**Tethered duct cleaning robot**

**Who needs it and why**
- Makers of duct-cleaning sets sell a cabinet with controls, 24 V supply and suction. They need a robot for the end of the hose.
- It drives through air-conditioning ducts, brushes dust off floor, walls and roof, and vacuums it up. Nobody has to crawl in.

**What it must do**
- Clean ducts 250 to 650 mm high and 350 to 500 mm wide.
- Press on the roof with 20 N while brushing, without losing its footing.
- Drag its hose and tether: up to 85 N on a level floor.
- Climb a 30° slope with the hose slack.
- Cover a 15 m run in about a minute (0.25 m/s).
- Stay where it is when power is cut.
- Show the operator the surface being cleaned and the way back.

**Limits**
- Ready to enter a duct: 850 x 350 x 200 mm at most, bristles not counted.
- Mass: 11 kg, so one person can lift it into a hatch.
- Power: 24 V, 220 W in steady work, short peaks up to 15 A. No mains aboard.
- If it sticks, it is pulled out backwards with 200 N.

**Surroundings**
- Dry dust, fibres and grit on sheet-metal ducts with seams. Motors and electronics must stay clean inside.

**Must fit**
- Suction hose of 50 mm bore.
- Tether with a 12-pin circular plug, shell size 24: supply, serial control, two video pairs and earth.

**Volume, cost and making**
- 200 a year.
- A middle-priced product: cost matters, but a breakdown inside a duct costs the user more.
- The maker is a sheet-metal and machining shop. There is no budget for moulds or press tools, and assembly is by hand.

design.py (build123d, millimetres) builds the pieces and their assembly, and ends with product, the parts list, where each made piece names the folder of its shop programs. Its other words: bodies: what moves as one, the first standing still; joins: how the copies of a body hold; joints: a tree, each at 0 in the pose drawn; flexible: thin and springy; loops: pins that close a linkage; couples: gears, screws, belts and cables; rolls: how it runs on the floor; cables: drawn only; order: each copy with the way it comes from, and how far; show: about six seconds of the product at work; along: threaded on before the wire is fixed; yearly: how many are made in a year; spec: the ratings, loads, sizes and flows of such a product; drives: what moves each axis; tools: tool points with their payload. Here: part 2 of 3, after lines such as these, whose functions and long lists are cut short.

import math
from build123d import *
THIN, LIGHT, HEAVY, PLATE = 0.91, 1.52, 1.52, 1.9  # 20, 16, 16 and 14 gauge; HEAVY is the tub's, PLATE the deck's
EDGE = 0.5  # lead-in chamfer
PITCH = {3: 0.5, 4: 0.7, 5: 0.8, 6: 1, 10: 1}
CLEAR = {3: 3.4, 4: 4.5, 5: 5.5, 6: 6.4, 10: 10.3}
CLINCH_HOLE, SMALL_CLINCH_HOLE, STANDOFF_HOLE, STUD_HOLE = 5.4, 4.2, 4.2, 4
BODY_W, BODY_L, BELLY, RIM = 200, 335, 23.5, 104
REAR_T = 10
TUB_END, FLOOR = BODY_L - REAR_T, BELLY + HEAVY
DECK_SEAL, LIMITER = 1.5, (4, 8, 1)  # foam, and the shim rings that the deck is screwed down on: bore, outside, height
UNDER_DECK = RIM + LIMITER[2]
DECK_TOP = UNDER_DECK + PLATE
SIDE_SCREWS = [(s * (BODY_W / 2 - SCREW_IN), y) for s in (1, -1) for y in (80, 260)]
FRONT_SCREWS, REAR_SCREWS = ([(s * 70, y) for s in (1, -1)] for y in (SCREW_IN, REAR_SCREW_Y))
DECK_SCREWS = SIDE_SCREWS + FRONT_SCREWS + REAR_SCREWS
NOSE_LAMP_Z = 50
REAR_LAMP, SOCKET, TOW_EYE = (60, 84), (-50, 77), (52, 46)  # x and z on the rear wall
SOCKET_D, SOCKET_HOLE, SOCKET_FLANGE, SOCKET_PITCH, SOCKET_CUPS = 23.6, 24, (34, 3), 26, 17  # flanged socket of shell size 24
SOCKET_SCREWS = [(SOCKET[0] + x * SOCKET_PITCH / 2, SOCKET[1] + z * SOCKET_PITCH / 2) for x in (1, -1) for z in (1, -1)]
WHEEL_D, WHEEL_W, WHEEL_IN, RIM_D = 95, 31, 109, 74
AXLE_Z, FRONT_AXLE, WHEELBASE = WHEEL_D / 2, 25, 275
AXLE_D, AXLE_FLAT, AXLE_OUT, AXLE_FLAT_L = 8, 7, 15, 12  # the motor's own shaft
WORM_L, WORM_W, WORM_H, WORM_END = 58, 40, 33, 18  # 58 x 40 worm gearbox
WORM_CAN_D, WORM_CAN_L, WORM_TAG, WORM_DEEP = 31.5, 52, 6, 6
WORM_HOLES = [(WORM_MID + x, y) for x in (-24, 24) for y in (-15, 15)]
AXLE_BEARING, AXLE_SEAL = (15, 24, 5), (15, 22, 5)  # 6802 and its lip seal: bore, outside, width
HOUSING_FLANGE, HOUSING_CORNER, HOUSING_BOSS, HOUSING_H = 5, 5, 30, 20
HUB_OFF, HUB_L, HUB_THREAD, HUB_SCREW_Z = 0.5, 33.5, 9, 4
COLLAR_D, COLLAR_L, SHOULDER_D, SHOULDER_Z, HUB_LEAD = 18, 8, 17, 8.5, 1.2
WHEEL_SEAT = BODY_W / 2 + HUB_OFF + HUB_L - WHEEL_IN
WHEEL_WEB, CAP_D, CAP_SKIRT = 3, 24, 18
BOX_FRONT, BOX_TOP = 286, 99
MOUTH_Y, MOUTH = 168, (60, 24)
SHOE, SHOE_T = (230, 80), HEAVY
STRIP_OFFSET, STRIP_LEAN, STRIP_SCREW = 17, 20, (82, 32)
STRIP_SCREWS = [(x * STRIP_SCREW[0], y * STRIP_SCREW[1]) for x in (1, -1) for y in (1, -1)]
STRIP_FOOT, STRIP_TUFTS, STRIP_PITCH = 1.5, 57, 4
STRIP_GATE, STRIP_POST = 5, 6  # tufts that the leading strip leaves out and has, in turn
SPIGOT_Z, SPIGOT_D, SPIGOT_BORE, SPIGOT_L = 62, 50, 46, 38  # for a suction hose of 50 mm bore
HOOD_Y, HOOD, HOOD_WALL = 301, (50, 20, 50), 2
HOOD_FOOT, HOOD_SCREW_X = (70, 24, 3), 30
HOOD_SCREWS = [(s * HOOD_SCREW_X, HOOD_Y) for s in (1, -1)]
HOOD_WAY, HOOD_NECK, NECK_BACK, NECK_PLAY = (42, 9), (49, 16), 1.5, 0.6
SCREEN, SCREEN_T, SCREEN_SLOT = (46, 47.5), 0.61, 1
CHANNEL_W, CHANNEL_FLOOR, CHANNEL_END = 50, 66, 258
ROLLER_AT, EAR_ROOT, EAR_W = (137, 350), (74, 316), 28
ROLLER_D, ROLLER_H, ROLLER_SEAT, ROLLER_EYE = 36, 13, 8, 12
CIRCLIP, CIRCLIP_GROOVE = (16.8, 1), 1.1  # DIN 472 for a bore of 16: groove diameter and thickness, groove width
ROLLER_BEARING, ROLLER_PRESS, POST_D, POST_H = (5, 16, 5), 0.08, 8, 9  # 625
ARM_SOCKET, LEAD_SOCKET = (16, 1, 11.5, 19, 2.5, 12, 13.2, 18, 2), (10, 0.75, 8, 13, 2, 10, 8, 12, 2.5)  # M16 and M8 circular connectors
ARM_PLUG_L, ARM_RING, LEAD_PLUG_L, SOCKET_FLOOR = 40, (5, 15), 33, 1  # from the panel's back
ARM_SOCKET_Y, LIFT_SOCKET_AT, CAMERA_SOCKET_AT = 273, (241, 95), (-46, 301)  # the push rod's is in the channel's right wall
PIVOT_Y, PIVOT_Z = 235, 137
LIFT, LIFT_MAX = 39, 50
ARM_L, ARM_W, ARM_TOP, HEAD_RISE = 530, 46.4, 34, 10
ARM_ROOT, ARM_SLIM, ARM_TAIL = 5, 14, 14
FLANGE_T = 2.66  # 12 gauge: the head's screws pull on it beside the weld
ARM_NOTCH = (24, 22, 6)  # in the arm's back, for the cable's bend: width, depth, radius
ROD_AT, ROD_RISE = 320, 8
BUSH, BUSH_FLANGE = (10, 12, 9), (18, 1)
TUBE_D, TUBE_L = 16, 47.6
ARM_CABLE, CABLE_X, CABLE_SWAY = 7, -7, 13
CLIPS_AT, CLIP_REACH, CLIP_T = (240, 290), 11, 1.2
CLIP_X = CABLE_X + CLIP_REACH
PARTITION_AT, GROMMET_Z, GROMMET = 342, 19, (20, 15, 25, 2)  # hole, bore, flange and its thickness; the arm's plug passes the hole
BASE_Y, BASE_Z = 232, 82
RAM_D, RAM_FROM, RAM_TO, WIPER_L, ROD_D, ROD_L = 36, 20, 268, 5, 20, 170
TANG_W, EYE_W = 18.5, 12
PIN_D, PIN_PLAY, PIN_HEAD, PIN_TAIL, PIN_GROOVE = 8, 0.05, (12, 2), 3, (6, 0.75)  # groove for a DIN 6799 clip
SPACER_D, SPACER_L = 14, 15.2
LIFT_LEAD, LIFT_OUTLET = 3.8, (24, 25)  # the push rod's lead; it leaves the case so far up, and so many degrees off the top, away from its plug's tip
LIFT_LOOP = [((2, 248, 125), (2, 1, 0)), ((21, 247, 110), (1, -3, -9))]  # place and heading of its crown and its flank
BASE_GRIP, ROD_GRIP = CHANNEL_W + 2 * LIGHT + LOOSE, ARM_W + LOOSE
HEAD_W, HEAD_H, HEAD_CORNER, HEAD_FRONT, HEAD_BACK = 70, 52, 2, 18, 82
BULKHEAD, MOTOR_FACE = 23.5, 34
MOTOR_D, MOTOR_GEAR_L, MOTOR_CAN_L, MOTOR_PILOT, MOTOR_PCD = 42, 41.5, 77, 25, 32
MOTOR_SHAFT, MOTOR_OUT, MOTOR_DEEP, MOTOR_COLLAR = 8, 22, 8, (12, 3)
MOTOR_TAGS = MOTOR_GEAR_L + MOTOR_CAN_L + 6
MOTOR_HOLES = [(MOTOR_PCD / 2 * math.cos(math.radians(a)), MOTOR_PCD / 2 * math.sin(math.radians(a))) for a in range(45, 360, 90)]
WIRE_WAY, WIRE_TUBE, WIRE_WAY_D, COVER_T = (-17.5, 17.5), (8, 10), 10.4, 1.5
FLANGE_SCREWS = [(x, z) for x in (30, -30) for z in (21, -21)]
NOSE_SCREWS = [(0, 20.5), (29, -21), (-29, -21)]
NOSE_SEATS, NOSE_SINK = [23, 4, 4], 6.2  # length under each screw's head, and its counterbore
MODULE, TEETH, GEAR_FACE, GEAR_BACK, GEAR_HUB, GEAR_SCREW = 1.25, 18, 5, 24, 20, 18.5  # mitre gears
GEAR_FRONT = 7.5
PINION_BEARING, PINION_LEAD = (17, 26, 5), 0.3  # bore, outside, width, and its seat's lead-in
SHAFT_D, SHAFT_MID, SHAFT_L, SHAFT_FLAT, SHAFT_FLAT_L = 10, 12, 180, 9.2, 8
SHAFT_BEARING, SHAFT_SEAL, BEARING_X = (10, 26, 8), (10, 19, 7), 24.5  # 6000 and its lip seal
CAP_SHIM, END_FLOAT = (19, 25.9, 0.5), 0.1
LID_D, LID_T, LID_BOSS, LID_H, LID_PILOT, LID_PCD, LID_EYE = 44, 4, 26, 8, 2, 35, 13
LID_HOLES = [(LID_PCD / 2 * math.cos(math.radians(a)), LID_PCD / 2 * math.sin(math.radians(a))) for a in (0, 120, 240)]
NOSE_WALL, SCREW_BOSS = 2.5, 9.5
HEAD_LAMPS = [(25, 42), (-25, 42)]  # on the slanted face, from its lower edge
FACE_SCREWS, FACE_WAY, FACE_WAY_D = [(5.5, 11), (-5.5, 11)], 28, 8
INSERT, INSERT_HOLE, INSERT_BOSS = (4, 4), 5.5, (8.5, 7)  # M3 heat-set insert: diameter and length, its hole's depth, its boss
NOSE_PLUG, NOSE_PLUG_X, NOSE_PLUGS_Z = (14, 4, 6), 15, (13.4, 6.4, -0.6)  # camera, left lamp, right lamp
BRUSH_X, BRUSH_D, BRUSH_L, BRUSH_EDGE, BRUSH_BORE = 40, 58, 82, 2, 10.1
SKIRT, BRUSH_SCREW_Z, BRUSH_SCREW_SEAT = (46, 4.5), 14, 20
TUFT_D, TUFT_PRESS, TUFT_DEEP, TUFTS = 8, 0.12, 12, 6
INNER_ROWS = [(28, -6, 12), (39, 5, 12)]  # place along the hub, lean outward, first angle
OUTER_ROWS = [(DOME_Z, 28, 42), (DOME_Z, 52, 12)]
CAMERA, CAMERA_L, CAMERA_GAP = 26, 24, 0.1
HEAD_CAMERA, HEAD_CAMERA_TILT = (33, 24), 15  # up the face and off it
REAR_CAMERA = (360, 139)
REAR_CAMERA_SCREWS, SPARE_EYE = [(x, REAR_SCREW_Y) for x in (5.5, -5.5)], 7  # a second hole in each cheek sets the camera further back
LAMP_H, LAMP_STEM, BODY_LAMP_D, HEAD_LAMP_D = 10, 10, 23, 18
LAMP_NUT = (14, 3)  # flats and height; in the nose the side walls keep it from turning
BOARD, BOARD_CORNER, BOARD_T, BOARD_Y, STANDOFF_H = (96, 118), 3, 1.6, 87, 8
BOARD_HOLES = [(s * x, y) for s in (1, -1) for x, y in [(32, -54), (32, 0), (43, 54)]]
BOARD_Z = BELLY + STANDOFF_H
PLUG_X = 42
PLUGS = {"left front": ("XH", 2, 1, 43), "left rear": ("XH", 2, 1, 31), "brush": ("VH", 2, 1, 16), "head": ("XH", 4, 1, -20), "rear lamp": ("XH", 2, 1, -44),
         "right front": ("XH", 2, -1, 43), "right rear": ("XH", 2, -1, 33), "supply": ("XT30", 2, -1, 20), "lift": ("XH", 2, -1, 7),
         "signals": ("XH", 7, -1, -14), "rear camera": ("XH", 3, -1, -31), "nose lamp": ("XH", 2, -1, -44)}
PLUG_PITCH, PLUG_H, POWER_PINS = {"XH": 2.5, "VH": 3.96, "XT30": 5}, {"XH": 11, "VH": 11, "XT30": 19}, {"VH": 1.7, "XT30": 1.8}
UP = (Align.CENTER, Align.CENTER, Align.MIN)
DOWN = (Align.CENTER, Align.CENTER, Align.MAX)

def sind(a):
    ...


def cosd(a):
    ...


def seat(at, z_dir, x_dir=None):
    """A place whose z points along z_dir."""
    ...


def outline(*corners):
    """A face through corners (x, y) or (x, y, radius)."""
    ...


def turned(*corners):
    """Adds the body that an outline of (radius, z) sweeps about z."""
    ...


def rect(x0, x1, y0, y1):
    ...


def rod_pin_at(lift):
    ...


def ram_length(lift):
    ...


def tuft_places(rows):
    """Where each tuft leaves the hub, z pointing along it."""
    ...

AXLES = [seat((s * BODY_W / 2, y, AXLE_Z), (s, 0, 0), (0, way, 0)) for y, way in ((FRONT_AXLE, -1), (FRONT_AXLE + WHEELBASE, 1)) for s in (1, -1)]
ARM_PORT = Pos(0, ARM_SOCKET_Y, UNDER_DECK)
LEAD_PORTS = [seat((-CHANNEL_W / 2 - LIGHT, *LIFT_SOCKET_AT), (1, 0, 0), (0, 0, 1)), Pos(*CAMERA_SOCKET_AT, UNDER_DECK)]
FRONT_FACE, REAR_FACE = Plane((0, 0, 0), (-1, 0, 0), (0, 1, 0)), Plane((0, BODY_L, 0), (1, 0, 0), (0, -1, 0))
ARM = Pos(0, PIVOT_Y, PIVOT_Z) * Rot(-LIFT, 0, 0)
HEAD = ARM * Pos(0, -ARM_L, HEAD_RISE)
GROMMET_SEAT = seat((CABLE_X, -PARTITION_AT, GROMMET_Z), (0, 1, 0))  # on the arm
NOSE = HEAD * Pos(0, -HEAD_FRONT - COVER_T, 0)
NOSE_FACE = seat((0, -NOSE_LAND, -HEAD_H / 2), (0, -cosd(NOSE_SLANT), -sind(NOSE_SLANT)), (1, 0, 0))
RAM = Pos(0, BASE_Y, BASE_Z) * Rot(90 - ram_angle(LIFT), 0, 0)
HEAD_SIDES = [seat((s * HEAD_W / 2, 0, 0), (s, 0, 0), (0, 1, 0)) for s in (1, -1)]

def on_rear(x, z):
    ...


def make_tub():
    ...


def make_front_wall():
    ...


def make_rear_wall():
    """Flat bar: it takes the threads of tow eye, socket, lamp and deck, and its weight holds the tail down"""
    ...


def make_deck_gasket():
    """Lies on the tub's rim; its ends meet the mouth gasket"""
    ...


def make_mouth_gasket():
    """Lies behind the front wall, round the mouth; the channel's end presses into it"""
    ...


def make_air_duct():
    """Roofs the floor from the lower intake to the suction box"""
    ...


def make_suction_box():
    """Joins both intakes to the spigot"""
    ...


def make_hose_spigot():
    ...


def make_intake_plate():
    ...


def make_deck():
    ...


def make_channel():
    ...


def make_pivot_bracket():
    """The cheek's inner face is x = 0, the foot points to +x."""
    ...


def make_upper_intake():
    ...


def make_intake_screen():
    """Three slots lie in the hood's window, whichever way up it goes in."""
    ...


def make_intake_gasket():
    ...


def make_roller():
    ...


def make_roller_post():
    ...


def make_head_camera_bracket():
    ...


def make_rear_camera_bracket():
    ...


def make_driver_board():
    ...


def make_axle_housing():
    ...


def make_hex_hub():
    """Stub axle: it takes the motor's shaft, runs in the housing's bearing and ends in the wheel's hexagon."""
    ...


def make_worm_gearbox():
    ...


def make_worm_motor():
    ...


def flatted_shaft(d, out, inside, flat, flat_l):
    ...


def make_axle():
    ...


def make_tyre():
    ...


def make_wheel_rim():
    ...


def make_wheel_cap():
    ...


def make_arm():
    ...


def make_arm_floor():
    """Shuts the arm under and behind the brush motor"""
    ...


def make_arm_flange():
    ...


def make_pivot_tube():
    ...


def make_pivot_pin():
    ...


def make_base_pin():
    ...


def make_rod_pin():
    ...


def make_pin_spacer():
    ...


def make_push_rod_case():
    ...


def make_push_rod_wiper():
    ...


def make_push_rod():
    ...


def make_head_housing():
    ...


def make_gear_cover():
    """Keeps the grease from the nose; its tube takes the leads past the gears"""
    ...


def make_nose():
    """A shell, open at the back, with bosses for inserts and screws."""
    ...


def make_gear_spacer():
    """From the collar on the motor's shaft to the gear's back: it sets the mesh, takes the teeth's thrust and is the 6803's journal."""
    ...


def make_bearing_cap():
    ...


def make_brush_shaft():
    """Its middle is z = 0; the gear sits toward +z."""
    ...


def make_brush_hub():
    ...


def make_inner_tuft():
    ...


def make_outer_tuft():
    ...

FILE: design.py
def mitre_gear(bore):
    """The pitch cone's apex is the origin, the hub lies toward +z; a tooth gap and the set screw face +x."""
    r, lean = MODULE * TEETH / 2, cosd(45)
    cone, small = r / lean, 1 - GEAR_FACE * lean / r
    tip, root = cone + MODULE, cone - 1.25 * MODULE

    def back(rho):  # radius and z on the back cone
        return rho * lean, 2 * r - rho * lean

    def flank(rho, side):  # a point of the involute, seen from the apex on z = 1
        angle, pressure = math.acos(min(cone * cosd(20) / rho, 1)), math.radians(20)
        half = ((math.pi * MODULE / 4 + 0.06) / cone + math.tan(angle) - angle - math.tan(pressure) + pressure) / lean
        radius, z = back(rho)
        return Vector(math.cos(half), side * math.sin(half)) * (radius / z)

    with BuildPart(mode=Mode.PRIVATE) as gap:
        for z in (GEAR_FRONT - 2, r + 3):
            with BuildSketch(Plane.XY.offset(z)):
                with BuildLine():
                    left, right = (ThreePointArc(*[flank(rho, side) * z for rho in (root, cone, tip + 0.2)]) for side in (1, -1))
                    Line(left @ 0, right @ 0)
                    Line(left @ 1, right @ 1)
                make_face()
        loft(ruled=True)
    heel, toe = back(root - 0.3), tuple(small * v for v in back(tip))
    with BuildPart() as gear:
        turned((bore / 2, GEAR_FRONT), (toe[0] + toe[1] - GEAR_FRONT, GEAR_FRONT), toe, back(tip), heel, (GEAR_HUB / 2, heel[1] + 2),
               (GEAR_HUB / 2, GEAR_BACK - EDGE), (GEAR_HUB / 2 - EDGE, GEAR_BACK), (bore / 2, GEAR_BACK))
        with PolarLocations(0, TEETH):
            add(gap.part, mode=Mode.SUBTRACT)
        with Locations(seat((0, 0, GEAR_SCREW), (1, 0, 0))):
            Cylinder(2, GEAR_HUB, align=UP, mode=Mode.SUBTRACT)
    return gear.part


def make_brush_gearbox():
    with BuildPart() as box:
        Cylinder(MOTOR_D / 2, MOTOR_GEAR_L, align=DOWN)
        chamfer(box.edges().filter_by(GeomType.CIRCLE), 0.4)
        Cylinder(MOTOR_PILOT / 2, 2.5, align=UP)
        with Locations(*MOTOR_HOLES):
            Hole(2, MOTOR_DEEP)
        Hole(MOTOR_COLLAR[0] / 2 + 0.05, MOTOR_DEEP + 0.1)
    return box.part


def make_brush_motor():
    with BuildPart() as motor:
        turned((0, 0), (MOTOR_D / 2 - 0.1, 0), (MOTOR_D / 2 - 0.1, -MOTOR_CAN_L, 1.2), (6.5, -MOTOR_CAN_L), (6.5, -MOTOR_CAN_L - 2), (0, -MOTOR_CAN_L - 2))
        with Locations((14, 0, -MOTOR_CAN_L), (-14, 0, -MOTOR_CAN_L)):
            Box(0.5, 3.8, 6, align=DOWN)
    return motor.part


def make_brush_motor_shaft():
    with BuildPart() as shaft:
        add(flatted_shaft(MOTOR_SHAFT, MOTOR_OUT, MOTOR_DEEP, MOTOR_SHAFT - 1, 16))
        turned(*rect(0, MOTOR_COLLAR[0] / 2, -MOTOR_DEEP, MOTOR_COLLAR[1]))
    return shaft.part


# ======== other bought parts

def strip_brush(gate):
    """Hangs from z = 0; its foot and its lean point to +y. gate: how many tufts each gap leaves out."""
    row = [k for k in range(-(STRIP_TUFTS // 2), STRIP_TUFTS // 2 + 1) if (abs(k) + gate // 2) % (gate + STRIP_POST) >= gate]
    drop = BELLY - SHOE_T - 0.1  # the bristles end on the floor; free they are 2 mm longer
    with BuildPart() as strip:
        with Locations((0, (STRIP_OFFSET + STRIP_SCREW[1]) / 2 + 1, 0)):
            Box(SHOE[0], STRIP_SCREW[1] - STRIP_OFFSET + 10, STRIP_FOOT, align=DOWN)
        with Locations(Pos(0, STRIP_OFFSET, -1.2) * Rot(STRIP_LEAN, 0, 0)):
            Box(SHOE[0], 6, 8, align=DOWN)
            with Locations(*[(k * STRIP_PITCH, 0) for k in row]):
                Box(2.6, 3.5, (drop - 1.8) / cosd(STRIP_LEAN), align=DOWN)  # bristles
        with Locations((STRIP_SCREW[0], STRIP_SCREW[1]), (-STRIP_SCREW[0], STRIP_SCREW[1])):
            Hole(CLEAR[4] / 2, STRIP_FOOT)
    return strip.part


def make_strip_brush():
    return strip_brush(0)


def make_leading_strip_brush():
    """Coarse dirt passes its gates; the whole strip behind it holds the dirt under the mouth."""
    return strip_brush(STRIP_GATE)


def make_camera():
    """Looks along +z."""
    with BuildPart() as camera:
        Box(CAMERA, CAMERA, CAMERA_L)
        fillet(camera.edges(), 2.5)
        turned((0, CAMERA_L / 2), (9, CAMERA_L / 2), (9, CAMERA_L / 2 + 2), (7.5, CAMERA_L / 2 + 3), (7.5, CAMERA_L / 2 + 8), (5.5, CAMERA_L / 2 + 8),
               (5.5, CAMERA_L / 2 + 7), (0, CAMERA_L / 2 + 7))
        with Locations((0, 0, -CAMERA_L / 2)):
            Cylinder(4, 3, align=DOWN)
        with Locations(*[seat((s * CAMERA / 2, 0, 0), (s, 0, 0)) for s in (1, -1)]):
            Hole(1.5, 5.5)
    return camera.part


def dome(d, h):
    with BuildPart() as lens:
        with BuildSketch(Plane.XZ):
            with BuildLine():
                Polyline((0, h), (0, 0), (d / 2, 0), (d / 2, 0.5))
                TangentArc((0, h), (d / 2, 0.5), tangent=(1, 0))
            make_face()
        revolve(axis=Axis.Z)
    return lens.part


def lamp(d):
    with BuildPart() as body:
        turned((0, -LAMP_STEM), (5, -LAMP_STEM), (5, 0), (d / 2, 0), (d / 2, LAMP_H, 0.8), (d / 2 - 1.5, LAMP_H), (d / 2 - 1.5, LAMP_H - 1), (0, LAMP_H - 1))
    return body.part


def nut(d, flats, h):
    with BuildPart() as hexagon:
        with BuildSketch():
            RegularPolygon(flats / 2, 6, major_radius=False)
        extrude(amount=h)
        corner = flats / math.sqrt(3) + 0.05
        bevel = (corner - flats / 2) / 2
        revolve(Plane.XZ * outline((d / 2, 0), (flats / 2 - 0.1, 0), (corner, bevel), (corner, h - bevel), (flats / 2 - 0.1, h), (d / 2, h)), Axis.Z, mode=Mode.INTERSECT)
    return hexagon.part


def lock_nut(d, flats, h, high):
    with BuildPart() as locking:
        add(nut(d, flats, h))
        turned((d / 2, h), (flats / 2 - 0.3, h), (flats / 2 - 0.3, high, 0.8), (d / 2, high))
    return locking.part


def hexagon(flats):
    return outline(*[(flats / math.sqrt(3) * cosd(a), flats / math.sqrt(3) * sind(a)) for a in range(0, 360, 60)])


def button_screw(d, length):
    head, high, key = {3: (5.7, 1.65, 2), 4: (7.6, 2.2, 2.5), 6: (10.5, 3.3, 4)}[d]
    with BuildPart() as screw:
        with BuildSketch(Plane.XZ):
            with BuildLine():
                Polyline((key * 0.6, high), (0, high), (0, -length), (d / 2 - 0.4, -length), (d / 2, 0.4 - length), (d / 2, 0), (head / 2, 0), (head / 2, 0.15 * high))
                RadiusArc((key * 0.6, high), (head / 2, 0.15 * high), 0.55 * head)
            make_face()
        revolve(axis=Axis.Z)
        extrude(Plane.XY.offset(high) * hexagon(key), -0.6 * high, mode=Mode.SUBTRACT)
    return screw.part


def cap_screw(d, length):
    head, key = {3: (5.5, 2.5), 4: (7, 3), 5: (8.5, 4)}[d]
    with BuildPart() as screw:
        turned((0, -length), (d / 2 - 0.4, -length), (d / 2, 0.4 - length), (d / 2, 0), (head / 2, 0), (head / 2, d - 0.3), (head / 2 - 0.3, d), (0, d))
        extrude(Plane.XY.offset(d) * hexagon(key), -0.55 * d, mode=Mode.SUBTRACT)
    return screw.part


def make_set_screw():
    with BuildPart() as screw:
        turned((0, -5), (1.5, -5), (2, -4.5), (2, 0), (0, 0))
        extrude(hexagon(2), -2, mode=Mode.SUBTRACT)
    return screw.part


def ring(bore, outside, width):
    with BuildPart() as part:
        turned(*rect(bore / 2, outside / 2, 0, width))
    return part.part


def bearing_rings(bore, outside, width):
    race = bore + 0.32 * (outside - bore)
    with BuildPart() as outer:
        turned((race / 2 + 0.05, 0.3), (outside / 2 - 2, 0.3), (outside / 2 - 2, 0), (outside / 2, 0, 0.3), (outside / 2, width, 0.3), (outside / 2 - 2, width),
               (outside / 2 - 2, width - 0.3), (race / 2 + 0.05, width - 0.3))
    return ring(bore, race, width), outer.part


def lip_seal(bore, outside, width):
    """The air side is z = 0."""
    r, big = bore / 2, outside / 2
    with BuildPart() as seal:
        turned((r + 1.2, 0), (big - 0.3, 0), (big, 0.7), (big, width - 0.7), (big - 0.3, width), (big - 1, width), (big - 1, 2), (r + 2, 2),
               (r + 2, width - 0.5), (r + 1.3, width - 0.5), (r, width - 1.8), (r + 1.2, 2))
    return seal.part


def make_pivot_bush():
    with BuildPart() as bush:
        turned((BUSH[0] / 2, BUSH_FLANGE[1]), (BUSH_FLANGE[0] / 2, BUSH_FLANGE[1]), (BUSH_FLANGE[0] / 2, 0), (BUSH[1] / 2, 0),
               (BUSH[1] / 2, BUSH_FLANGE[1] - BUSH[2] + 0.6), (BUSH[1] / 2 - 0.2, BUSH_FLANGE[1] - BUSH[2]), (BUSH[0] / 2, BUSH_FLANGE[1] - BUSH[2]))
    return bush.part


def clinch(d, shank, body, high):
    with BuildPart() as clinch_nut:
        turned((d / 2, -0.9), (shank / 2, -0.9), (shank / 2, 0), (body / 2, 0), (body / 2, high), (d / 2, high))
    return clinch_nut.part


def make_insert():
    with BuildPart() as insert:
        Cylinder(INSERT[0] / 2, INSERT[1], align=DOWN)
        Hole(1.5)
    return insert.part


def make_stud():
    with BuildPart() as stud:
        Cylinder(STUD_HOLE / 2, 10, align=UP)
    return stud.part


def make_e_clip():
    with BuildPart() as clip:
        with BuildSketch():
            Circle(6)
            Circle(PIN_GROOVE[0] / 2, mode=Mode.SUBTRACT)
            Polygon((0, -2.6), (2, -2.6), (6.5, -3.7), (6.5, 3.7), (2, 2.6), (0, 2.6), align=None, mode=Mode.SUBTRACT)
        extrude(amount=0.7)
    return clip.part


def make_circlip():
    r = CIRCLIP[0] / 2
    with BuildPart() as circlip:
        with BuildSketch():
            Circle(r)
            with Locations((0, -0.4)):
                Circle(r - 1.6, mode=Mode.SUBTRACT)
            with PolarLocations(r - 1.9, 2, -125, 140):
                Circle(1.85)
                Circle(0.85, mode=Mode.SUBTRACT)
            Rectangle(4.2, 2 * r, align=(Align.CENTER, Align.MAX), mode=Mode.SUBTRACT)
        extrude(amount=CIRCLIP[1])
    return circlip.part


def make_cable_clip():
    """Nylon P-clip: its screw stands at the origin, the cable runs along y."""
    r = ARM_CABLE / 2
    with BuildPart() as clip:
        with BuildSketch(Plane.XZ):
            with Locations((-CLIP_REACH, r + CLIP_T)):
                Circle(r + CLIP_T)
            with Locations((-CLIP_REACH, 0)):
                Rectangle(CLIP_REACH + 5, 2 * CLIP_T, align=Align.MIN)
            with Locations((-CLIP_REACH, r + CLIP_T)):
                Circle(r, mode=Mode.SUBTRACT)
        extrude(amount=5, both=True)
        Hole(2.2)
    return clip.part


def make_cable_bush():
    with BuildPart() as bush:
        turned((1.3, 1.2), (FACE_WAY_D / 2 + 1.5, 1.2, 0.6), (FACE_WAY_D / 2 + 1.5, 0), (FACE_WAY_D / 2, 0), (FACE_WAY_D / 2, -4), (FACE_WAY_D / 2 - 0.5, -5), (1.3, -5))
    return bush.part


def make_grommet():
    """Its skin is pierced for the cable."""
    hole, bore, outside = (d / 2 for d in GROMMET[:3])
    lip, back = GROMMET[3], -LIGHT - GROMMET[3]
    with BuildPart() as grommet:
        turned((ARM_CABLE / 2, 0), (bore, 0), (bore, lip), (outside, lip, 1), (outside, 0), (hole, 0), (hole, -LIGHT), (outside, -LIGHT), (outside, back, 1),
               (bore, back), (bore, -0.8), (ARM_CABLE / 2, -0.8))
    return grommet.part


def panel_socket(d, pitch, front, flange_d, flange_t, back, bore, *_):
    """Shell, insert and solder cups as one; the panel's back lies on z = 0"""
    with BuildPart() as socket:
        turned((0, -back), (bore / 2 - 2, -back), (bore / 2 - 2, 3 - back), (d / 2, 3 - back), (d / 2, -flange_t), (flange_d / 2, -flange_t), (flange_d / 2, 0), (d / 2, 0),
               (d / 2, front - pitch / 2), (d / 2 - pitch / 2, front), (bore / 2, front), (bore / 2, SOCKET_FLOOR), (0, SOCKET_FLOOR))
    return socket.part


def cable_plug(*corners, grip):
    """A plug as it stands in its socket; grip: radius, start and end of its fluted ring."""
    r, start, end = grip
    with BuildPart() as plug:
        turned((0, SOCKET_FLOOR), *corners)
        with PolarLocations(r, 12), Locations((0, 0, start)):
            Cylinder(0.5, end - start, align=UP, mode=Mode.SUBTRACT)
    return plug.part


def make_arm_plug():
    d, _, front, ring_d, _, _, bore, *_ = ARM_SOCKET
    nose, r, (low, high) = bore / 2 - 0.15, ring_d / 2, ARM_RING
    return cable_plug((nose, SOCKET_FLOOR), (nose, front), (d / 2, front), (d / 2, low), (r, low), (r, high), (r - 1, high), (r - 1, 26), (6.5, 32), (6.5, ARM_PLUG_L, 1.5),
                      (0, ARM_PLUG_L), grip=(r, low + 2, high))


def make_lead_plug():
    _, _, front, _, _, _, bore, *_ = LEAD_SOCKET
    return cable_plug((bore / 2, SOCKET_FLOOR), (bore / 2, front), (5, front), (5, 14), (4.5, 14), (4.5, 24), (3, LEAD_PLUG_L), (0, LEAD_PLUG_L), grip=(5, front + 1, 14))


def make_tether_socket():
    """Its flange lies on z = 0."""
    r, (side, thick) = SOCKET_D / 2, SOCKET_FLANGE
    with BuildPart() as socket:
        with BuildSketch():
            RectangleRounded(side, side, 4)
            with GridLocations(SOCKET_PITCH, SOCKET_PITCH, 2, 2):
                Circle(CLEAR[3] / 2, mode=Mode.SUBTRACT)
        extrude(amount=thick)
        turned((0, -REAR_T), (r - EDGE, -REAR_T), (r, EDGE - REAR_T), (r, 16), (r - 1.5, 16), (r - 1.5, thick), (0, thick))
        with Locations((0, r - 2, thick)):
            Box(2, 1.5, 12, align=UP)  # key
        for circle, pins in ((2.6, 3), (7, 9)):
            with Locations((0, 0, -SOCKET_CUPS)), PolarLocations(circle, pins):
                Cylinder(0.75, SOCKET_CUPS + 12, align=UP)
    return socket.part


def make_tow_eye():
    with BuildPart() as eye:
        turned((0, -13), (3, -13), (3, 0), (10, 0), (10, 3), (7, 6), (0, 6))
        with Locations((0, 0, 18)):
            Torus(14, 4, rotation=(90, 90, 0))
    return eye.part


def board_plug(family, ways):
    """A header with its keyed plug pushed home; the pins run along y."""
    ends, wide = {"XH": (4.9, 5.8), "VH": (3.9, 8.5), "XT30": (5.2, 5.2)}[family]
    long, high = PLUG_PITCH[family] * (ways - 1) + ends, PLUG_H[family]
    with BuildPart() as plug:
        Box(wide, long, high - 4, align=UP)
        Box(wide - 1.6, long - 1.6, high, align=UP)
        with Locations((wide / 2 - 0.8, 0, 0)), GridLocations(0, long - 3.5, 1, 2):
            Box(1.4, 0.8, high - 1, align=UP)  # key ribs
    return plug.part


def make_nose_plug():
    """Receptacle and plug, mated; the latch faces -y."""
    with BuildPart() as plug:
        Box(*NOSE_PLUG)
        with Locations((0, -NOSE_PLUG[1] / 2, 0)):
            Box(6, 2, 2)
    return plug.part


# ======== places

def at(place, *xyz):
    return list((place * Pos(*xyz)).position)


def way(place, *xyz):
    return list((place * Pos(*xyz)).position - place.position)


def plug_place(lead):
    side, y = PLUGS[lead][2:]
    return Pos(side * PLUG_X, BOARD_Y + y, BOARD_Z + BOARD_T)


def plugs_of(family, ways):
    return [lead for lead, plug in PLUGS.items() if plug[:2] == (family, ways)]


FLIP = Rot(180, 0, 0)
ACROSS = Rot(0, 90, 0)  # z to +x
FORWARD = Rot(90, 0, 0)  # z to -y
WORMS = [axle * Pos(0, 0, -HEAVY) for axle in AXLES]
HUBS = [axle * Pos(0, 0, HUB_OFF) for axle in AXLES]
WHEELS = [axle * Pos(0, 0, WHEEL_IN - BODY_W / 2) for axle in AXLES]
POSTS = [Pos(s * ROLLER_AT[0], ROLLER_AT[1], DECK_TOP) for s in (1, -1)]
BODY_LAMPS = [Pos(0, 0, NOSE_LAMP_Z) * FORWARD, on_rear(*REAR_LAMP)]
NOSE_LAMPS = [NOSE * NOSE_FACE * Pos(*p) for p in HEAD_LAMPS]
CAMERAS = [NOSE * NOSE_FACE * Pos(0, *HEAD_CAMERA) * Rot(-HEAD_CAMERA_TILT, 0, 0), Pos(0, *REAR_CAMERA) * Rot(-90, 0, 0)]
BASE_PIN = Pos(CHANNEL_W / 2 + LIGHT, BASE_Y, BASE_Z) * ACROSS * FLIP
ROD_PIN = ARM * Pos(ARM_W / 2, -ROD_AT, ROD_RISE) * ACROSS * FLIP
PIVOT_ENDS = [ARM * seat((0, 0, 0), (s, 0, 0)) for s in (1, -1)]
CLIPS = [ARM * Pos(CLIP_X, -y, ARM_TOP) * FLIP for y in CLIPS_AT]
MOTOR = HEAD * Pos(0, MOTOR_FACE, 0) * FORWARD
PINION = HEAD * Rot(-90, 0, 0) * Rot(0, 0, 180 / TEETH)
SHAFT = HEAD * seat((0, 0, 0), (1, 0, 0), (0, -1, 0))
LIDS = [HEAD * side for side in HEAD_SIDES]
SHAFT_BEARINGS = [lid * Pos(0, 0, BEARING_X - HEAD_W / 2 - play) for lid, play in zip(LIDS, (0, END_FLOAT))]
BRUSHES = [SHAFT * Pos(0, 0, BRUSH_X), SHAFT * Rot(0, 180, 0) * Pos(0, 0, BRUSH_X)]
STRIP_Z = BELLY - SHOE_T
PLUG_PIECES = {"Two-way plug": ("XH", 2), "Camera plug": ("XH", 3), "Head plug": ("XH", 4), "Signal plug": ("XH", 7), "Power plug": ("VH", 2), "Supply plug": ("XT30", 2)}

if __name__ == "__main__":
    axle_inner, axle_outer = bearing_rings(*AXLE_BEARING)
    shaft_inner, shaft_outer = bearing_rings(*SHAFT_BEARING)
    pinion_inner, pinion_outer = bearing_rings(*PINION_BEARING)
    roller_inner, roller_outer = bearing_rings(*ROLLER_BEARING)
    m4x8, m4x10, m4x12, m3x6, m3x8 = (button_screw(*size) for size in ((4, 8), (4, 10), (4, 12), (3, 6), (3, 8)))
    set_screw, clinch_nut, lamp_nut = make_set_screw(), clinch(4, CLINCH_HOLE, 7.9, 2), nut(10, *LAMP_NUT)

    def each(piece, places):
        return [place * piece for place in places]

    assembly = Compound(children=[
        Location() * make_tub(),  # Tub-1
        Location() * make_front_wall(),  # Front wall-1
        Location() * make_rear_wall(),  # Rear wall-1
        Location() * make_air_duct(),  # Air duct-1
        Location() * make_suction_box(),  # Suction box-1
        on_rear(0, SPIGOT_Z) * make_hose_spigot(),  # Hose spigot-1
        *each(clinch_nut, [Pos(x, y, RIM - HEAVY) * FLIP for x, y in SIDE_SCREWS + FRONT_SCREWS]),  # Clinch nut
        *each(clinch_nut, [Pos(x, MOUTH_Y + y, FLOOR) for x, y in STRIP_SCREWS]),  # Clinch nut
        *each(ring(3, STANDOFF_HOLE, STANDOFF_H), [Pos(x, BOARD_Y + y, BELLY) for x, y in BOARD_HOLES]),  # Standoff
        Pos(0, MOUTH_Y, STRIP_Z) * make_intake_plate(),  # Intake plate-1
        Pos(0, MOUTH_Y, STRIP_Z) * make_strip_brush(),  # Strip brush-1
        Pos(0, MOUTH_Y, STRIP_Z) * Rot(0, 0, 180) * make_leading_strip_brush(),  # Leading strip brush-1
        *each(m4x8, [Pos(x, MOUTH_Y + y, STRIP_Z - STRIP_FOOT) * FLIP for x, y in STRIP_SCREWS]),  # Strip screw
        Pos(0, HOOD_Y + NECK_BACK, BOX_TOP) * make_intake_gasket(),  # Intake gasket-1
        FRONT_FACE.offset(HEAVY).location * make_mouth_gasket(),  # Mouth gasket-1
        Pos(0, 0, RIM) * make_deck_gasket(),  # Deck gasket-1
        *each(ring(*LIMITER), [Pos(x, y, RIM) for x, y in DECK_SCREWS + REAR_CAMERA_SCREWS]),  # Deck shim
        *each(make_worm_gearbox(), WORMS),  # Wheel gearbox
        *each(make_worm_motor(), [p * Pos(WORM_END - WORM_L, 0, -WORM_H / 2) * Rot(0, -90, 0) for p in WORMS]),  # Wheel motor
        *each(make_axle(), WORMS),  # Axle
        *each(make_axle_housing(), AXLES),  # Axle housing
        *each(axle_outer, [p * Pos(0, 0, SHOULDER_Z) for p in HUBS]),  # Axle bearing outer
        *each(axle_inner, [p * Pos(0, 0, SHOULDER_Z) for p in HUBS]),  # Axle bearing inner
        *each(lip_seal(*AXLE_SEAL), [p * Pos(0, 0, HOUSING_H - EDGE) * FLIP for p in AXLES]),  # Axle seal
        *each(m4x12, [p * Pos(x, y, HOUSING_FLANGE) for p in AXLES for x, y in WORM_HOLES]),  # Motor screw
        *each(make_hex_hub(), HUBS),  # Hex hub
        *each(set_screw, [p * Pos(AXLE_FLAT - AXLE_D / 2 + 5, 0, HUB_SCREW_Z) * ACROSS for p in HUBS]),  # Set screw
        *each(make_wheel_rim(), WHEELS),  # Wheel rim
        *each(make_tyre(), WHEELS),  # Tyre
        *each(m4x10, [p * Pos(0, 0, WHEEL_SEAT + WHEEL_WEB) for p in WHEELS]),  # Wheel screw
        *each(make_wheel_cap(), [p * Pos(0, 0, WHEEL_W) for p in WHEELS]),  # Wheel cap
        Pos(0, BOARD_Y, BOARD_Z) * make_driver_board(),  # Driver board-1
        *each(m3x6, [Pos(x, BOARD_Y + y, BOARD_Z + BOARD_T) for x, y in BOARD_HOLES]),  # Board screw
        *each(board_plug("XH", 2), map(plug_place, plugs_of("XH", 2))),  # Two-way plug
        *each(board_plug("XH", 3), map(plug_place, plugs_of("XH", 3))),  # Camera plug
        *each(board_plug("XH", 4), map(plug_place, plugs_of("XH", 4))),  # Head plug
        *each(board_plug("XH", 7), map(plug_place, plugs_of("XH", 7))),  # Signal plug
        *each(board_plug("XT30", 2), map(plug_place, plugs_of("XT30", 2))),  # Supply plug
        *each(board_plug("VH", 2), map(plug_place, plugs_of("VH", 2))),  # Power plug
        *each(lamp(BODY_LAMP_D), BODY_LAMPS),  # Body lamp
        *each(dome(BODY_LAMP_D - 3, 4), [p * Pos(0, 0, LAMP_H - 1) for p in BODY_LAMPS]),  # Body lamp lens
        on_rear(*SOCKET) * make_tether_socket(),  # Tether socket-1
        *each(m3x8, [on_rear(*p) * Pos(0, 0, SOCKET_FLANGE[1]) for p in SOCKET_SCREWS]),  # Socket screw
        on_rear(*TOW_EYE) * make_tow_eye(),  # Tow eye-1
        Pos(0, 0, UNDER_DECK) * make_deck(),  # Deck-1
        Location() * make_channel(),  # Channel-1
        *each(make_pivot_bracket(), [Pos(0, PIVOT_Y, DECK_TOP) * Rot(0, 0, a) * Pos(CHANNEL_W / 2, 0, 0) for a in (0, 180)]),  # Pivot bracket
        *each(m4x10, [Pos(x, y, DECK_TOP) for x, y in DECK_SCREWS]),  # Deck screw
        Pos(0, HOOD_Y, DECK_TOP) * make_upper_intake(),  # Upper intake-1
        Pos(0, HOOD_Y - HOOD[1] / 2 + HOOD_WALL + (SCREEN_SLOT + SCREEN_T) / 2, DECK_TOP + SCREEN[1] / 2) * FORWARD * make_intake_screen(),  # Intake screen-1

        *each(m3x8, [Pos(x, y, DECK_TOP + HOOD_FOOT[2]) for x, y in HOOD_SCREWS]),  # Intake screw
        *each(clinch(3, SMALL_CLINCH_HOLE, 6.3, 1.5), [Pos(x, y, UNDER_DECK) * FLIP for x, y in HOOD_SCREWS]),  # Small clinch nut
        ARM_PORT * panel_socket(*ARM_SOCKET),  # Arm socket-1
        ARM_PORT * Pos(0, 0, PLATE) * nut(ARM_SOCKET[0], *ARM_SOCKET[-2:]),  # Arm socket nut-1
        ARM_PORT * make_arm_plug(),  # Arm plug-1
        *each(panel_socket(*LEAD_SOCKET), LEAD_PORTS),  # Lead socket
        *each(nut(LEAD_SOCKET[0], *LEAD_SOCKET[-2:]), [p * Pos(0, 0, panel) for p, panel in zip(LEAD_PORTS, (LIGHT, PLATE))]),  # Lead socket nut
        *each(make_lead_plug(), LEAD_PORTS),  # Lead plug
        *each(make_roller_post(), POSTS),  # Roller post
        *each(make_roller(), [p * Pos(0, 0, POST_H + ROLLER_BEARING[2] - ROLLER_SEAT) for p in POSTS]),  # Roller
        *each(roller_outer, [p * Pos(0, 0, POST_H) for p in POSTS]),  # Roller bearing outer
        *each(roller_inner, [p * Pos(0, 0, POST_H) for p in POSTS]),  # Roller bearing inner
        *each(make_circlip(), [p * Pos(0, 0, POST_H - CIRCLIP[1]) for p in POSTS]),  # Roller circlip
        *each(cap_screw(5, 25), [p * Pos(0, 0, POST_H + ROLLER_BEARING[2]) for p in POSTS]),  # Roller screw
        *each(lock_nut(5, 8, 4.7, 6.2), [p * Pos(0, 0, -PLATE) * FLIP for p in POSTS]),  # Roller nut
        Pos(0, 0, DECK_TOP) * make_rear_camera_bracket(),  # Rear camera bracket-1
        *each(m4x10, [Pos(x, y, DECK_TOP + LIGHT) for x, y in REAR_CAMERA_SCREWS]),  # Deck screw
        *each(make_camera(), CAMERAS),  # Camera
        *each(dome(11, 2), [p * Pos(0, 0, CAMERA_L / 2 + 7) for p in CAMERAS]),  # Camera lens
        *each(m3x6, [p * Rot(0, a, 0) * Pos(0, 0, CAMERA / 2 + CAMERA_GAP + LIGHT) for p in CAMERAS for a in (90, -90)]),  # Camera screw
        RAM * make_push_rod_case(),  # Push rod case-1
        RAM * Pos(0, 0, RAM_TO) * make_push_rod_wiper(),  # Push rod wiper-1
        RAM * Pos(0, 0, ram_length(LIFT)) * make_push_rod(),  # Push rod-1
        BASE_PIN * make_base_pin(),  # Base pin-1
        ROD_PIN * make_rod_pin(),  # Rod pin-1
        *each(make_pin_spacer(), [seat((0, BASE_Y, BASE_Z), (s, 0, 0)) * Pos(0, 0, CHANNEL_W / 2 - SPACER_L - 0.1) for s in (1, -1)]
              + [Pos(rod_pin_at(LIFT)) * seat((0, 0, 0), (s, 0, 0)) * Pos(0, 0, EYE_W / 2 + 0.1) for s in (1, -1)]),  # Pin spacer
        *each(make_e_clip(), [BASE_PIN * Pos(0, 0, BASE_GRIP), ROD_PIN * Pos(0, 0, ROD_GRIP)]),  # Pin clip
        ARM * make_arm(),  # Arm-1
        ARM * make_arm_floor(),  # Arm floor-1
        ARM * GROMMET_SEAT * make_grommet(),  # Grommet-1
        HEAD * Pos(0, HEAD_BACK + FLANGE_T, 0) * FORWARD * make_arm_flange(),  # Arm flange-1
        PIVOT_ENDS[0] * Pos(0, 0, -TUBE_L / 2) * make_pivot_tube(),  # Pivot tube-1
        *each(make_pivot_bush(), [p * Pos(0, 0, TUBE_L / 2) for p in PIVOT_ENDS]),  # Pivot bush
        PIVOT_ENDS[0] * Pos(0, 0, -CHANNEL_W / 2) * make_pivot_pin(),  # Pivot pin-1
        *each(button_screw(6, 12), [p * Pos(0, 0, CHANNEL_W / 2 + PLATE) for p in PIVOT_ENDS]),  # Pivot screw
        *each(make_stud(), CLIPS),  # Clip stud
        *each(make_cable_clip(), [p * Pos(0, 0, LIGHT) for p in CLIPS]),  # Cable clip
        *each(lock_nut(4, 7, 3.2, 5), [p * Pos(0, 0, LIGHT + 2 * CLIP_T) for p in CLIPS]),  # Clip nut
        HEAD * make_head_housing(),  # Head housing-1
        *each(m4x12, [HEAD * Pos(x, HEAD_BACK + FLANGE_T, z) * FORWARD * FLIP for x, z in FLANGE_SCREWS]),  # Head screw
        MOTOR * make_brush_gearbox(),  # Brush gearbox-1
        MOTOR * Pos(0, 0, -MOTOR_GEAR_L) * make_brush_motor(),  # Brush motor-1
        PINION * Pos(0, 0, MOTOR_FACE) * FLIP * make_brush_motor_shaft(),  # Brush motor shaft-1
        *each(cap_screw(4, 16), [MOTOR * Pos(x, y, MOTOR_FACE - BULKHEAD) for x, y in MOTOR_HOLES]),  # Gearbox screw
        PINION * Pos(0, 0, GEAR_BACK) * make_gear_spacer(),  # Gear spacer-1
        PINION * Pos(0, 0, GEAR_BACK) * pinion_outer,  # Pinion bearing outer-1
        PINION * Pos(0, 0, GEAR_BACK) * pinion_inner,  # Pinion bearing inner-1
        PINION * mitre_gear(MOTOR_SHAFT),  # Motor gear-1
        SHAFT * mitre_gear(SHAFT_D),  # Shaft gear-1
        *each(set_screw, [PINION * Pos(MOTOR_SHAFT / 2 + 4, 0, GEAR_SCREW) * ACROSS, SHAFT * Pos(SHAFT_FLAT - SHAFT_D / 2 + 5, 0, GEAR_SCREW) * ACROSS]),  # Set screw
        SHAFT * make_brush_shaft(),  # Brush shaft-1
        SHAFT * Pos(0, 0, GEAR_BACK) * ring(SHAFT_D, 16, BEARING_X - GEAR_BACK),  # Gear shim-1
        *each(shaft_outer, SHAFT_BEARINGS),  # Shaft bearing outer
        *each(shaft_inner, SHAFT_BEARINGS),  # Shaft bearing inner
        *each(ring(*CAP_SHIM), [p * Pos(0, 0, -LID_PILOT - CAP_SHIM[2]) for p in LIDS]),  # Cap shim
        *each(make_bearing_cap(), LIDS),  # Bearing cap
        *each(lip_seal(*SHAFT_SEAL), [p * Pos(0, 0, SHAFT_SEAL[2]) * FLIP for p in LIDS]),  # Shaft seal
        *each(button_screw(3, 10), [p * Pos(x, y, LID_T) for p in LIDS for x, y in LID_HOLES]),  # Cap screw
        HEAD * Pos(0, -HEAD_FRONT, 0) * FORWARD * make_gear_cover(),  # Gear cover-1
        *each(make_nose_plug(), [NOSE * Pos(NOSE_PLUG_X, -NOSE_PLUG[1] / 2, z) for z in NOSE_PLUGS_Z]),  # Nose plug
        NOSE * make_nose(),  # Nose-1
        *each(make_insert(), [NOSE * NOSE_FACE * Pos(*p) for p in FACE_SCREWS]),  # Insert
        NOSE * FORWARD * Pos(*NOSE_SCREWS[0], NOSE_SEATS[0]) * cap_screw(3, 30),  # Long nose screw-1
        *each(cap_screw(3, 12), [NOSE * FORWARD * Pos(*p, NOSE_SEATS[1]) for p in NOSE_SCREWS[1:]]),  # Nose screw
        *each(lamp(HEAD_LAMP_D), NOSE_LAMPS),  # Head lamp
        *each(dome(HEAD_LAMP_D - 3, 3.5), [p * Pos(0, 0, LAMP_H - 1) for p in NOSE_LAMPS]),  # Head lamp lens
        *each(lamp_nut, [BODY_LAMPS[0] * Pos(0, 0, -HEAVY) * FLIP, *[p * Pos(0, 0, -NOSE_WALL) * FLIP * Rot(0, 0, 30) for p in NOSE_LAMPS]]),  # Lamp nut
        NOSE * NOSE_FACE * make_head_camera_bracket(),  # Head camera bracket-1
        *each(m3x6, [NOSE * NOSE_FACE * Pos(*p, LIGHT) for p in FACE_SCREWS]),  # Bracket screw
        NOSE * NOSE_FACE * Pos(0, FACE_WAY, LIGHT) * make_cable_bush(),  # Cable bush-1
        *each(make_brush_hub(), BRUSHES),  # Brush hub
        *each(cap_screw(4, 30), [p * Pos(BRUSH_SCREW_SEAT, 0, BRUSH_SCREW_Z) * ACROSS for p in BRUSHES]),  # Cross screw
        *each(make_inner_tuft(), [p * t for p in BRUSHES for t in tuft_places(INNER_ROWS)]),  # Inner tuft
        *each(make_outer_tuft(), [p * t for p in BRUSHES for t in tuft_places(OUTER_ROWS)]),  # Outer tuft
    ])


# ======== leads

def run(body, place, radius, *corners):
    """Points of a lead along straight runs with bends of that radius."""
    spots = [Vector(at(place, *c)) for c in corners]
    ways = [(b - a).normalized() for a, b in zip(spots, spots[1:])]
    marks = [(spots[0], ways[0])]
    for spot, come, go in zip(spots[1:], ways, ways[1:]):
        back = radius * math.tan(math.radians(come.get_angle(go) / 2))
        marks += [(spot - come * back, come), (spot + go * back, go)]
    marks.append((spots[-1], ways[-1]))
    return [[body, list(p), list(w)] for k, (p, w) in enumerate(marks) if k == 0 or (p - marks[k - 1][0]).length > 1]


def mark(body, place, spot, heading):
    return [[body, at(place, *spot), way(place, *heading)]]


def to_plug(d, lead, level, *corners, pin=0):
    """Through corners in the tub, then along the board's edge at that level and down into the plug."""
    x, y, z = at(plug_place(lead), 0, pin, PLUG_H[PLUGS[lead][0]])
    return run("frame", Location(), 3.2 * d, *corners, (x, y, level), (x, y, z))


def service_loop(side, y, level):
    """Slack that lets the deck be raised until the plugs can be reached."""
    return (side * 75, y, level), (side * 75, 175, level), (side * PLUG_X, 175, level)


def from_socket(d, lead, place, socket, side, level, across=0, pin=0):
    """From a panel socket's cups, round the service loop and into the board's plug."""
    x, y, z = at(place, across, 0, -socket[5])
    drop = [(x, y, level)] if level != z else []
    return to_plug(d, lead, level, (x, y, z), *drop, *service_loop(side, y, level), pin=pin)


def up_the_arm():
    """From the arm's plug through both clips and the grommet. It snakes up to the first clip, and straightens as the arm comes down."""
    bend, lean, high = 3 * ARM_CABLE, 75, ARM_TOP - LIGHT - CLIP_T - ARM_CABLE / 2
    through = mark("frame", ARM_PORT, (0, 0, ARM_PLUG_L), (0, 0, 1))
    through += mark("frame", ARM_PORT, (0, bend * (cosd(lean) - 1), ARM_PLUG_L + bend * sind(lean)), (0, -sind(lean), cosd(lean)))
    through += mark("arm", ARM, (0, -ARM_ROOT - ARM_NOTCH[1], high - 2), (0, -1, -0.3))
    for side, y, z in ((1, 70, 10), (-1, 125, 6), (1, 180, 16)):
        through += mark("arm", ARM, (side * CABLE_SWAY, -y, z), (0, -1, 0))
    through += run("arm", ARM, 0, (CABLE_X, 5 - CLIPS_AT[0], high), (CABLE_X, -CLIPS_AT[1] - 5, high))
    return through + mark("arm", ARM, (CABLE_X, -PARTITION_AT, GROMMET_Z), (0, -1, 0)) + breakout()


def round_the_base_pin():
    """The push rod's lead: one open loop behind the case, under the arm's pivot and clear of the deck's edge; it takes the whole swing on bends of 3.5 diameters or more."""
    along, aside = LIFT_OUTLET
    through = mark("push rod case", RAM * Rot(0, 0, aside), (0, RAM_D / 2, along), (0, 1, 0))
    for spot, heading in LIFT_LOOP:
        through += mark("frame", Location(), spot, Vector(heading).normalized())
    return through + mark("frame", LEAD_PORTS[0], (0, 0, LEAD_PLUG_L), (0, 0, -1))


def breakout(across=0, up=0):
    """Where the sheath ends behind the motor and the cores part."""
    return mark("arm", ARM, (CABLE_X + across, -PARTITION_AT - LIGHT - GROMMET[3], GROMMET_Z + up), (0, -1, 0))


def to_the_nose(core, z):
    """Past the motor, through the gear cover's tube and round into a nose plug; seven cores lie close-packed."""
    across, up = (1.25 * cosd(60 * core), 1.25 * sind(60 * core)) if core else (0, 0)
    x, high, plug_end, off = WIRE_WAY[0] + across, WIRE_WAY[1] + up, NOSE_PLUG_X + NOSE_PLUG[0] / 2, -NOSE_PLUG[1] / 2
    start = HEAD_FRONT + COVER_T + MOTOR_FACE + MOTOR_TAGS
    return breakout(across, up) + run("arm", NOSE, 3.6, (x, start, high), (x, -11, high), (x + 10, -11, z), (plug_end + 5, -11, z), (plug_end + 5, off, z), (plug_end, off, z))


def leads():
    black, red = "black rubber", "red plastic"
    out, poles = [], ((1, red), (-1, black))
    for worm, lead in zip(WORMS, ("left front", "right front", "left rear", "right rear")):
        for pole, colour in poles:
            tag = at(worm, WORM_END - WORM_L - WORM_CAN_L - WORM_TAG + 1, 10 * pole, -WORM_H / 2)
            clear = at(worm, WORM_END - WORM_L - WORM_CAN_L - 22, 10 * pole, -WORM_H / 2)
            level = tag[2] + 12 if tag[2] > AXLE_Z else 63
            side = math.copysign(1, tag[0])
            out.append((1.6, colour, to_plug(1.6, lead, level, tag, clear, (side * 60, clear[1], level), pin=1.25 * pole)))
    out += [(ARM_CABLE, black, up_the_arm()), (3.5, black, from_socket(3.5, "head", ARM_PORT, ARM_SOCKET, 1, 81))]
    for pole, colour in poles:
        out += [(2.4, colour, from_socket(2.4, "brush", ARM_PORT, ARM_SOCKET, 1, 76 + 1.3 * pole, 3.2 * pole, 2 * pole)),
                (2.4, colour, breakout(1.3 * pole) + mark("arm", MOTOR, (14 * pole, 0, 1 - MOTOR_TAGS), (0, 0, 1)))]
    outlet, off = NOSE_PLUG_X - NOSE_PLUG[0] / 2, -NOSE_PLUG[1] / 2
    z = NOSE_PLUGS_Z[0]
    out += [(1.2, colour, to_the_nose(core, z + 1.25 * (core - 1))) for core, colour in enumerate((red, black, "yellow plastic"))]
    out.append((2.4, black, mark("arm", CAMERAS[0], (0, 0, -CAMERA_L / 2 - 3), (0, 0, -1))
                + run("arm", NOSE, 7.2, at(NOSE_FACE, 0, FACE_WAY, LIGHT), (0, off, z), (outlet, off, z))))
    for lamp_at, z, core in zip(HEAD_LAMPS, NOSE_PLUGS_Z[1:], (3.5, 5.5)):
        for pole, colour in poles:
            stem, clear = (at(NOSE_FACE, lamp_at[0], lamp_at[1] + 0.65 * pole, -deep) for deep in (LAMP_STEM, LAMP_STEM + 6))
            pin = z + 0.65 * pole
            out += [(1.2, colour, to_the_nose(core + pole / 2, pin)),
                    (1.2, colour, run("arm", NOSE, 3.6, stem, clear, (outlet - 5, -13, pin), (outlet - 5, off, pin), (outlet, off, pin)))]
    out += [(LIFT_LEAD, black, round_the_base_pin()), (3, black, from_socket(3, "lift", LEAD_PORTS[0], LEAD_SOCKET, -1, LIFT_SOCKET_AT[1]))]
    (y, z), (x, beside, plug) = REAR_CAMERA, at(LEAD_PORTS[1], 0, 0, LEAD_PLUG_L)
    out += [(2.4, black, run("frame", Location(), 7.5, (0, y - CAMERA_L / 2 - 3, z), (0, TUB_END + 4, z), (x, TUB_END - 4, plug + 8), (x, beside, plug + 8), (x, beside, plug))),
            (2.4, black, from_socket(2.4, "rear camera", LEAD_PORTS[1], LEAD_SOCKET, -1, 85))]
    x, z = SOCKET
    cups = BODY_L - SOCKET_CUPS
    out.append((6, red, to_plug(6, "supply", z - 4, (x, cups, z - 4), (x, 230, z - 4), (-PLUG_X, 180, z - 4))))
    out.append((5, black, to_plug(5, "signals", z + 3, (x, cups, z + 3), (x, 230, z + 3), (-PLUG_X, 180, z + 3))))
    x, z = REAR_LAMP
    for pole, colour in poles:
        up = 0.65 * pole
        out.append((1.2, colour, to_plug(1.2, "rear lamp", 91 - up, (x, BODY_L - LAMP_STEM, z - up), (x, 310, z - up), (x, 285, 91 - up), (PLUG_X, 200, 91 - up), pin=1.25 * pole)))
        out.append((1.2, colour, to_plug(1.2, "nose lamp", 58 + up, (0, LAMP_STEM, NOSE_LAMP_Z + up), (0, 22, NOSE_LAMP_Z + up), (-PLUG_X, 22, 58 + up), pin=1.25 * pole)))
    return [{"d": d, "finish": finish, "through": through} for d, finish, through in out]


# ======== product

def named(piece, *numbers):
    return [f"{piece}-{n}" for n in numbers]


def span(piece, first, last):
    return named(piece, *range(first, last + 1))


def made(folder, material, finish):
    return {"folder": folder, "material": material, "finish": finish}


def bought(name, material, finish, grams, *threads):
    return {"bought": name, "material": material, "finish": finish, "grams": grams, "threads": list(threads)}


def thread(d, start, end, pitch=None, male=False):
    return {"male": male, "d": d, "pitch": pitch or PITCH[d], "from": list(start), "to": list(end)}


def put(copies, place=None, heading=(0, 0, 1), travel=40):
    """A step of the assembly: the copies come from that heading of a place."""
    return {"put": [copies] if isinstance(copies, str) else copies, "from": way(place or Location(), *heading), "travel": travel}


def put_along(copies, *moves):
    return {"put": [copies] if isinstance(copies, str) else copies, "path": [list(m) for m in moves]}


def build(name, first, *steps):
    return {"group": name, "steps": [{"put": [first] if isinstance(first, str) else first}, *steps]}


def unit(n, *pieces):
    """The parts of one bought unit."""
    return [f"{piece}-{n}" for piece in pieces]


def rings(bearing, n):
    return unit(n, f"{bearing} outer", f"{bearing} inner")


BACK, FRONT, BELOW, LEFT, RIGHT = (0, 1, 0), (0, -1, 0), (0, 0, -1), (1, 0, 0), (-1, 0, 0)
WHEEL_NAMES = ["left front wheel", "right front wheel", "left rear wheel", "right rear wheel"]
ROLLER_NAMES = ["left roller", "right roller"]
TUFT_ROWS = (("Inner tuft", INNER_ROWS), ("Outer tuft", OUTER_ROWS))
ALL_PLUGS = [name for piece, kind in PLUG_PIECES.items() for name in span(piece, 1, len(plugs_of(*kind)))]


def tufts_of(n):
    """Name and place of each tuft of brush n."""
    return [(f"{piece}-{(n - 1) * TUFTS * len(rows) + k}", BRUSHES[n - 1] * place) for piece, rows in TUFT_ROWS for k, place in enumerate(tuft_places(rows), 1)]


def tub_steps():
    nuts = [put_along(f"Clinch nut-{n}", (0, 0, -1.2), (-x / 2, 0, 0), (0, 0, 20)) for n, (x, _) in enumerate(SIDE_SCREWS, 1)]
    steps = [{"put": ["Tub-1"]}, *nuts, *[put_along(f"Clinch nut-{n}", (0, 0, 20), (-x / 2, 0, 0), (0, 0, 80)) for n, (x, _) in enumerate(STRIP_SCREWS, 7)],
             put(span("Standoff", 1, 6), heading=BELOW),
             build("front wall", "Front wall-1", put(span("Clinch nut", 5, 6), heading=BELOW, travel=90)), put("@front wall", heading=FRONT),
             put("Rear wall-1", heading=BACK), put_along("Suction box-1", (0, -8, 0), (0, 0, 100)), put_along("Air duct-1", (0, -8, 0), (0, 0, 100)), put("Hose spigot-1", heading=BACK)]
    for n, axle in enumerate(AXLES, 1):
        side, inward = way(axle, 0, 0, 1)[0], -way(axle, 1, 0, 0)[1]
        steps += [put_along(unit(n, "Wheel gearbox", "Wheel motor", "Axle"), (-side * (AXLE_OUT + 0.5), 0, 0), (0, 0, 10), (0, inward * 40, 0), (0, 0, 24), (-side * 25, 0, 0), (0, 0, 70)),
                  build(f"hub {n}", f"Hex hub-{n}", put(rings("Axle bearing", n), axle)), put(f"@hub {n}", axle), put(f"Set screw-{n}", axle, LEFT, 60),
                  build(f"axle housing {n}", f"Axle housing-{n}", put(f"Axle seal-{n}", axle)),
                  put(f"@axle housing {n}", axle), put(span("Motor screw", 4 * n - 3, 4 * n), axle)]
    return steps + [
        put("Intake plate-1", heading=BELOW), put(["Strip brush-1", "Leading strip brush-1"], heading=BELOW), put(span("Strip screw", 1, 4), heading=BELOW),
        put(unit(1, "Body lamp", "Body lamp lens"), BODY_LAMPS[0]), put_along("Lamp nut-1", (0, 30, 0), (0, 0, 80)),
        put(unit(2, "Body lamp", "Body lamp lens"), BODY_LAMPS[1]), put("Tow eye-1", heading=BACK), put("Tether socket-1", heading=BACK), put(span("Socket screw", 1, 4), heading=BACK),
        build("board", "Driver board-1", put(ALL_PLUGS)), put("@board", travel=100), put(span("Board screw", 1, 6), travel=100),
        put("Intake gasket-1"), put_along("Mouth gasket-1", (0, 5, 0), (0, 0, 60)), put("Deck gasket-1"), put(span("Deck shim", 1, 10))]


def head_steps():
    steps = [build("brush motor", unit(1, "Brush gearbox", "Brush motor", "Brush motor shaft"), put("Gear spacer-1", MOTOR), put(rings("Pinion bearing", 1), MOTOR),
                   put("Motor gear-1", MOTOR), put("Set screw-5", PINION, LEFT)),
             *[build(f"bearing cap {n}", f"Bearing cap-{n}", put(f"Shaft seal-{n}", lid, BELOW)) for n, lid in enumerate(LIDS, 1)]]
    face = NOSE * NOSE_FACE
    # Lamps and camera go on with their short leads hanging free, and are plugged in as the nose is offered up.
    nose = build("nose", "Nose-1", put(named("Insert", 1, 2), face), *[put(unit(n, "Head lamp", "Head lamp lens"), face) for n in (1, 2)],
                 *[put_along(f"Lamp nut-{n}", way(face, 0, 0, -8), way(NOSE, 0, 40, 0)) for n in (2, 3)],
                 put("Head camera bracket-1", face), put(named("Bracket screw", 1, 2), face, travel=50), put("Cable bush-1", face),
                 put(unit(1, "Camera", "Camera lens"), face), put("Camera screw-1", heading=LEFT), put("Camera screw-2", heading=RIGHT))
    return steps + [nose, build(
        "head", "Head housing-1", put("@brush motor", HEAD, BACK, 90), put(span("Gearbox screw", 1, 4), HEAD, FRONT, 70),
        put("Shaft gear-1", HEAD, FRONT), put("Brush shaft-1", HEAD, RIGHT, 140), put("Set screw-6", HEAD, FRONT), put("Gear shim-1", LIDS[0], travel=80),
        *[step for n, lid in enumerate(LIDS, 1) for step in (put(rings("Shaft bearing", n), lid, travel=80), put(f"Cap shim-{n}", lid, travel=70),
                                                            put(f"@bearing cap {n}", lid, travel=70), put(span("Cap screw", 3 * n - 2, 3 * n), lid, travel=70))],
        put("Gear cover-1", HEAD, FRONT, 70), put(span("Nose plug", 1, 3), HEAD, FRONT), put("@nose", HEAD, FRONT),
        put(["Long nose screw-1", *named("Nose screw", 1, 2)], HEAD, FRONT, 60))]
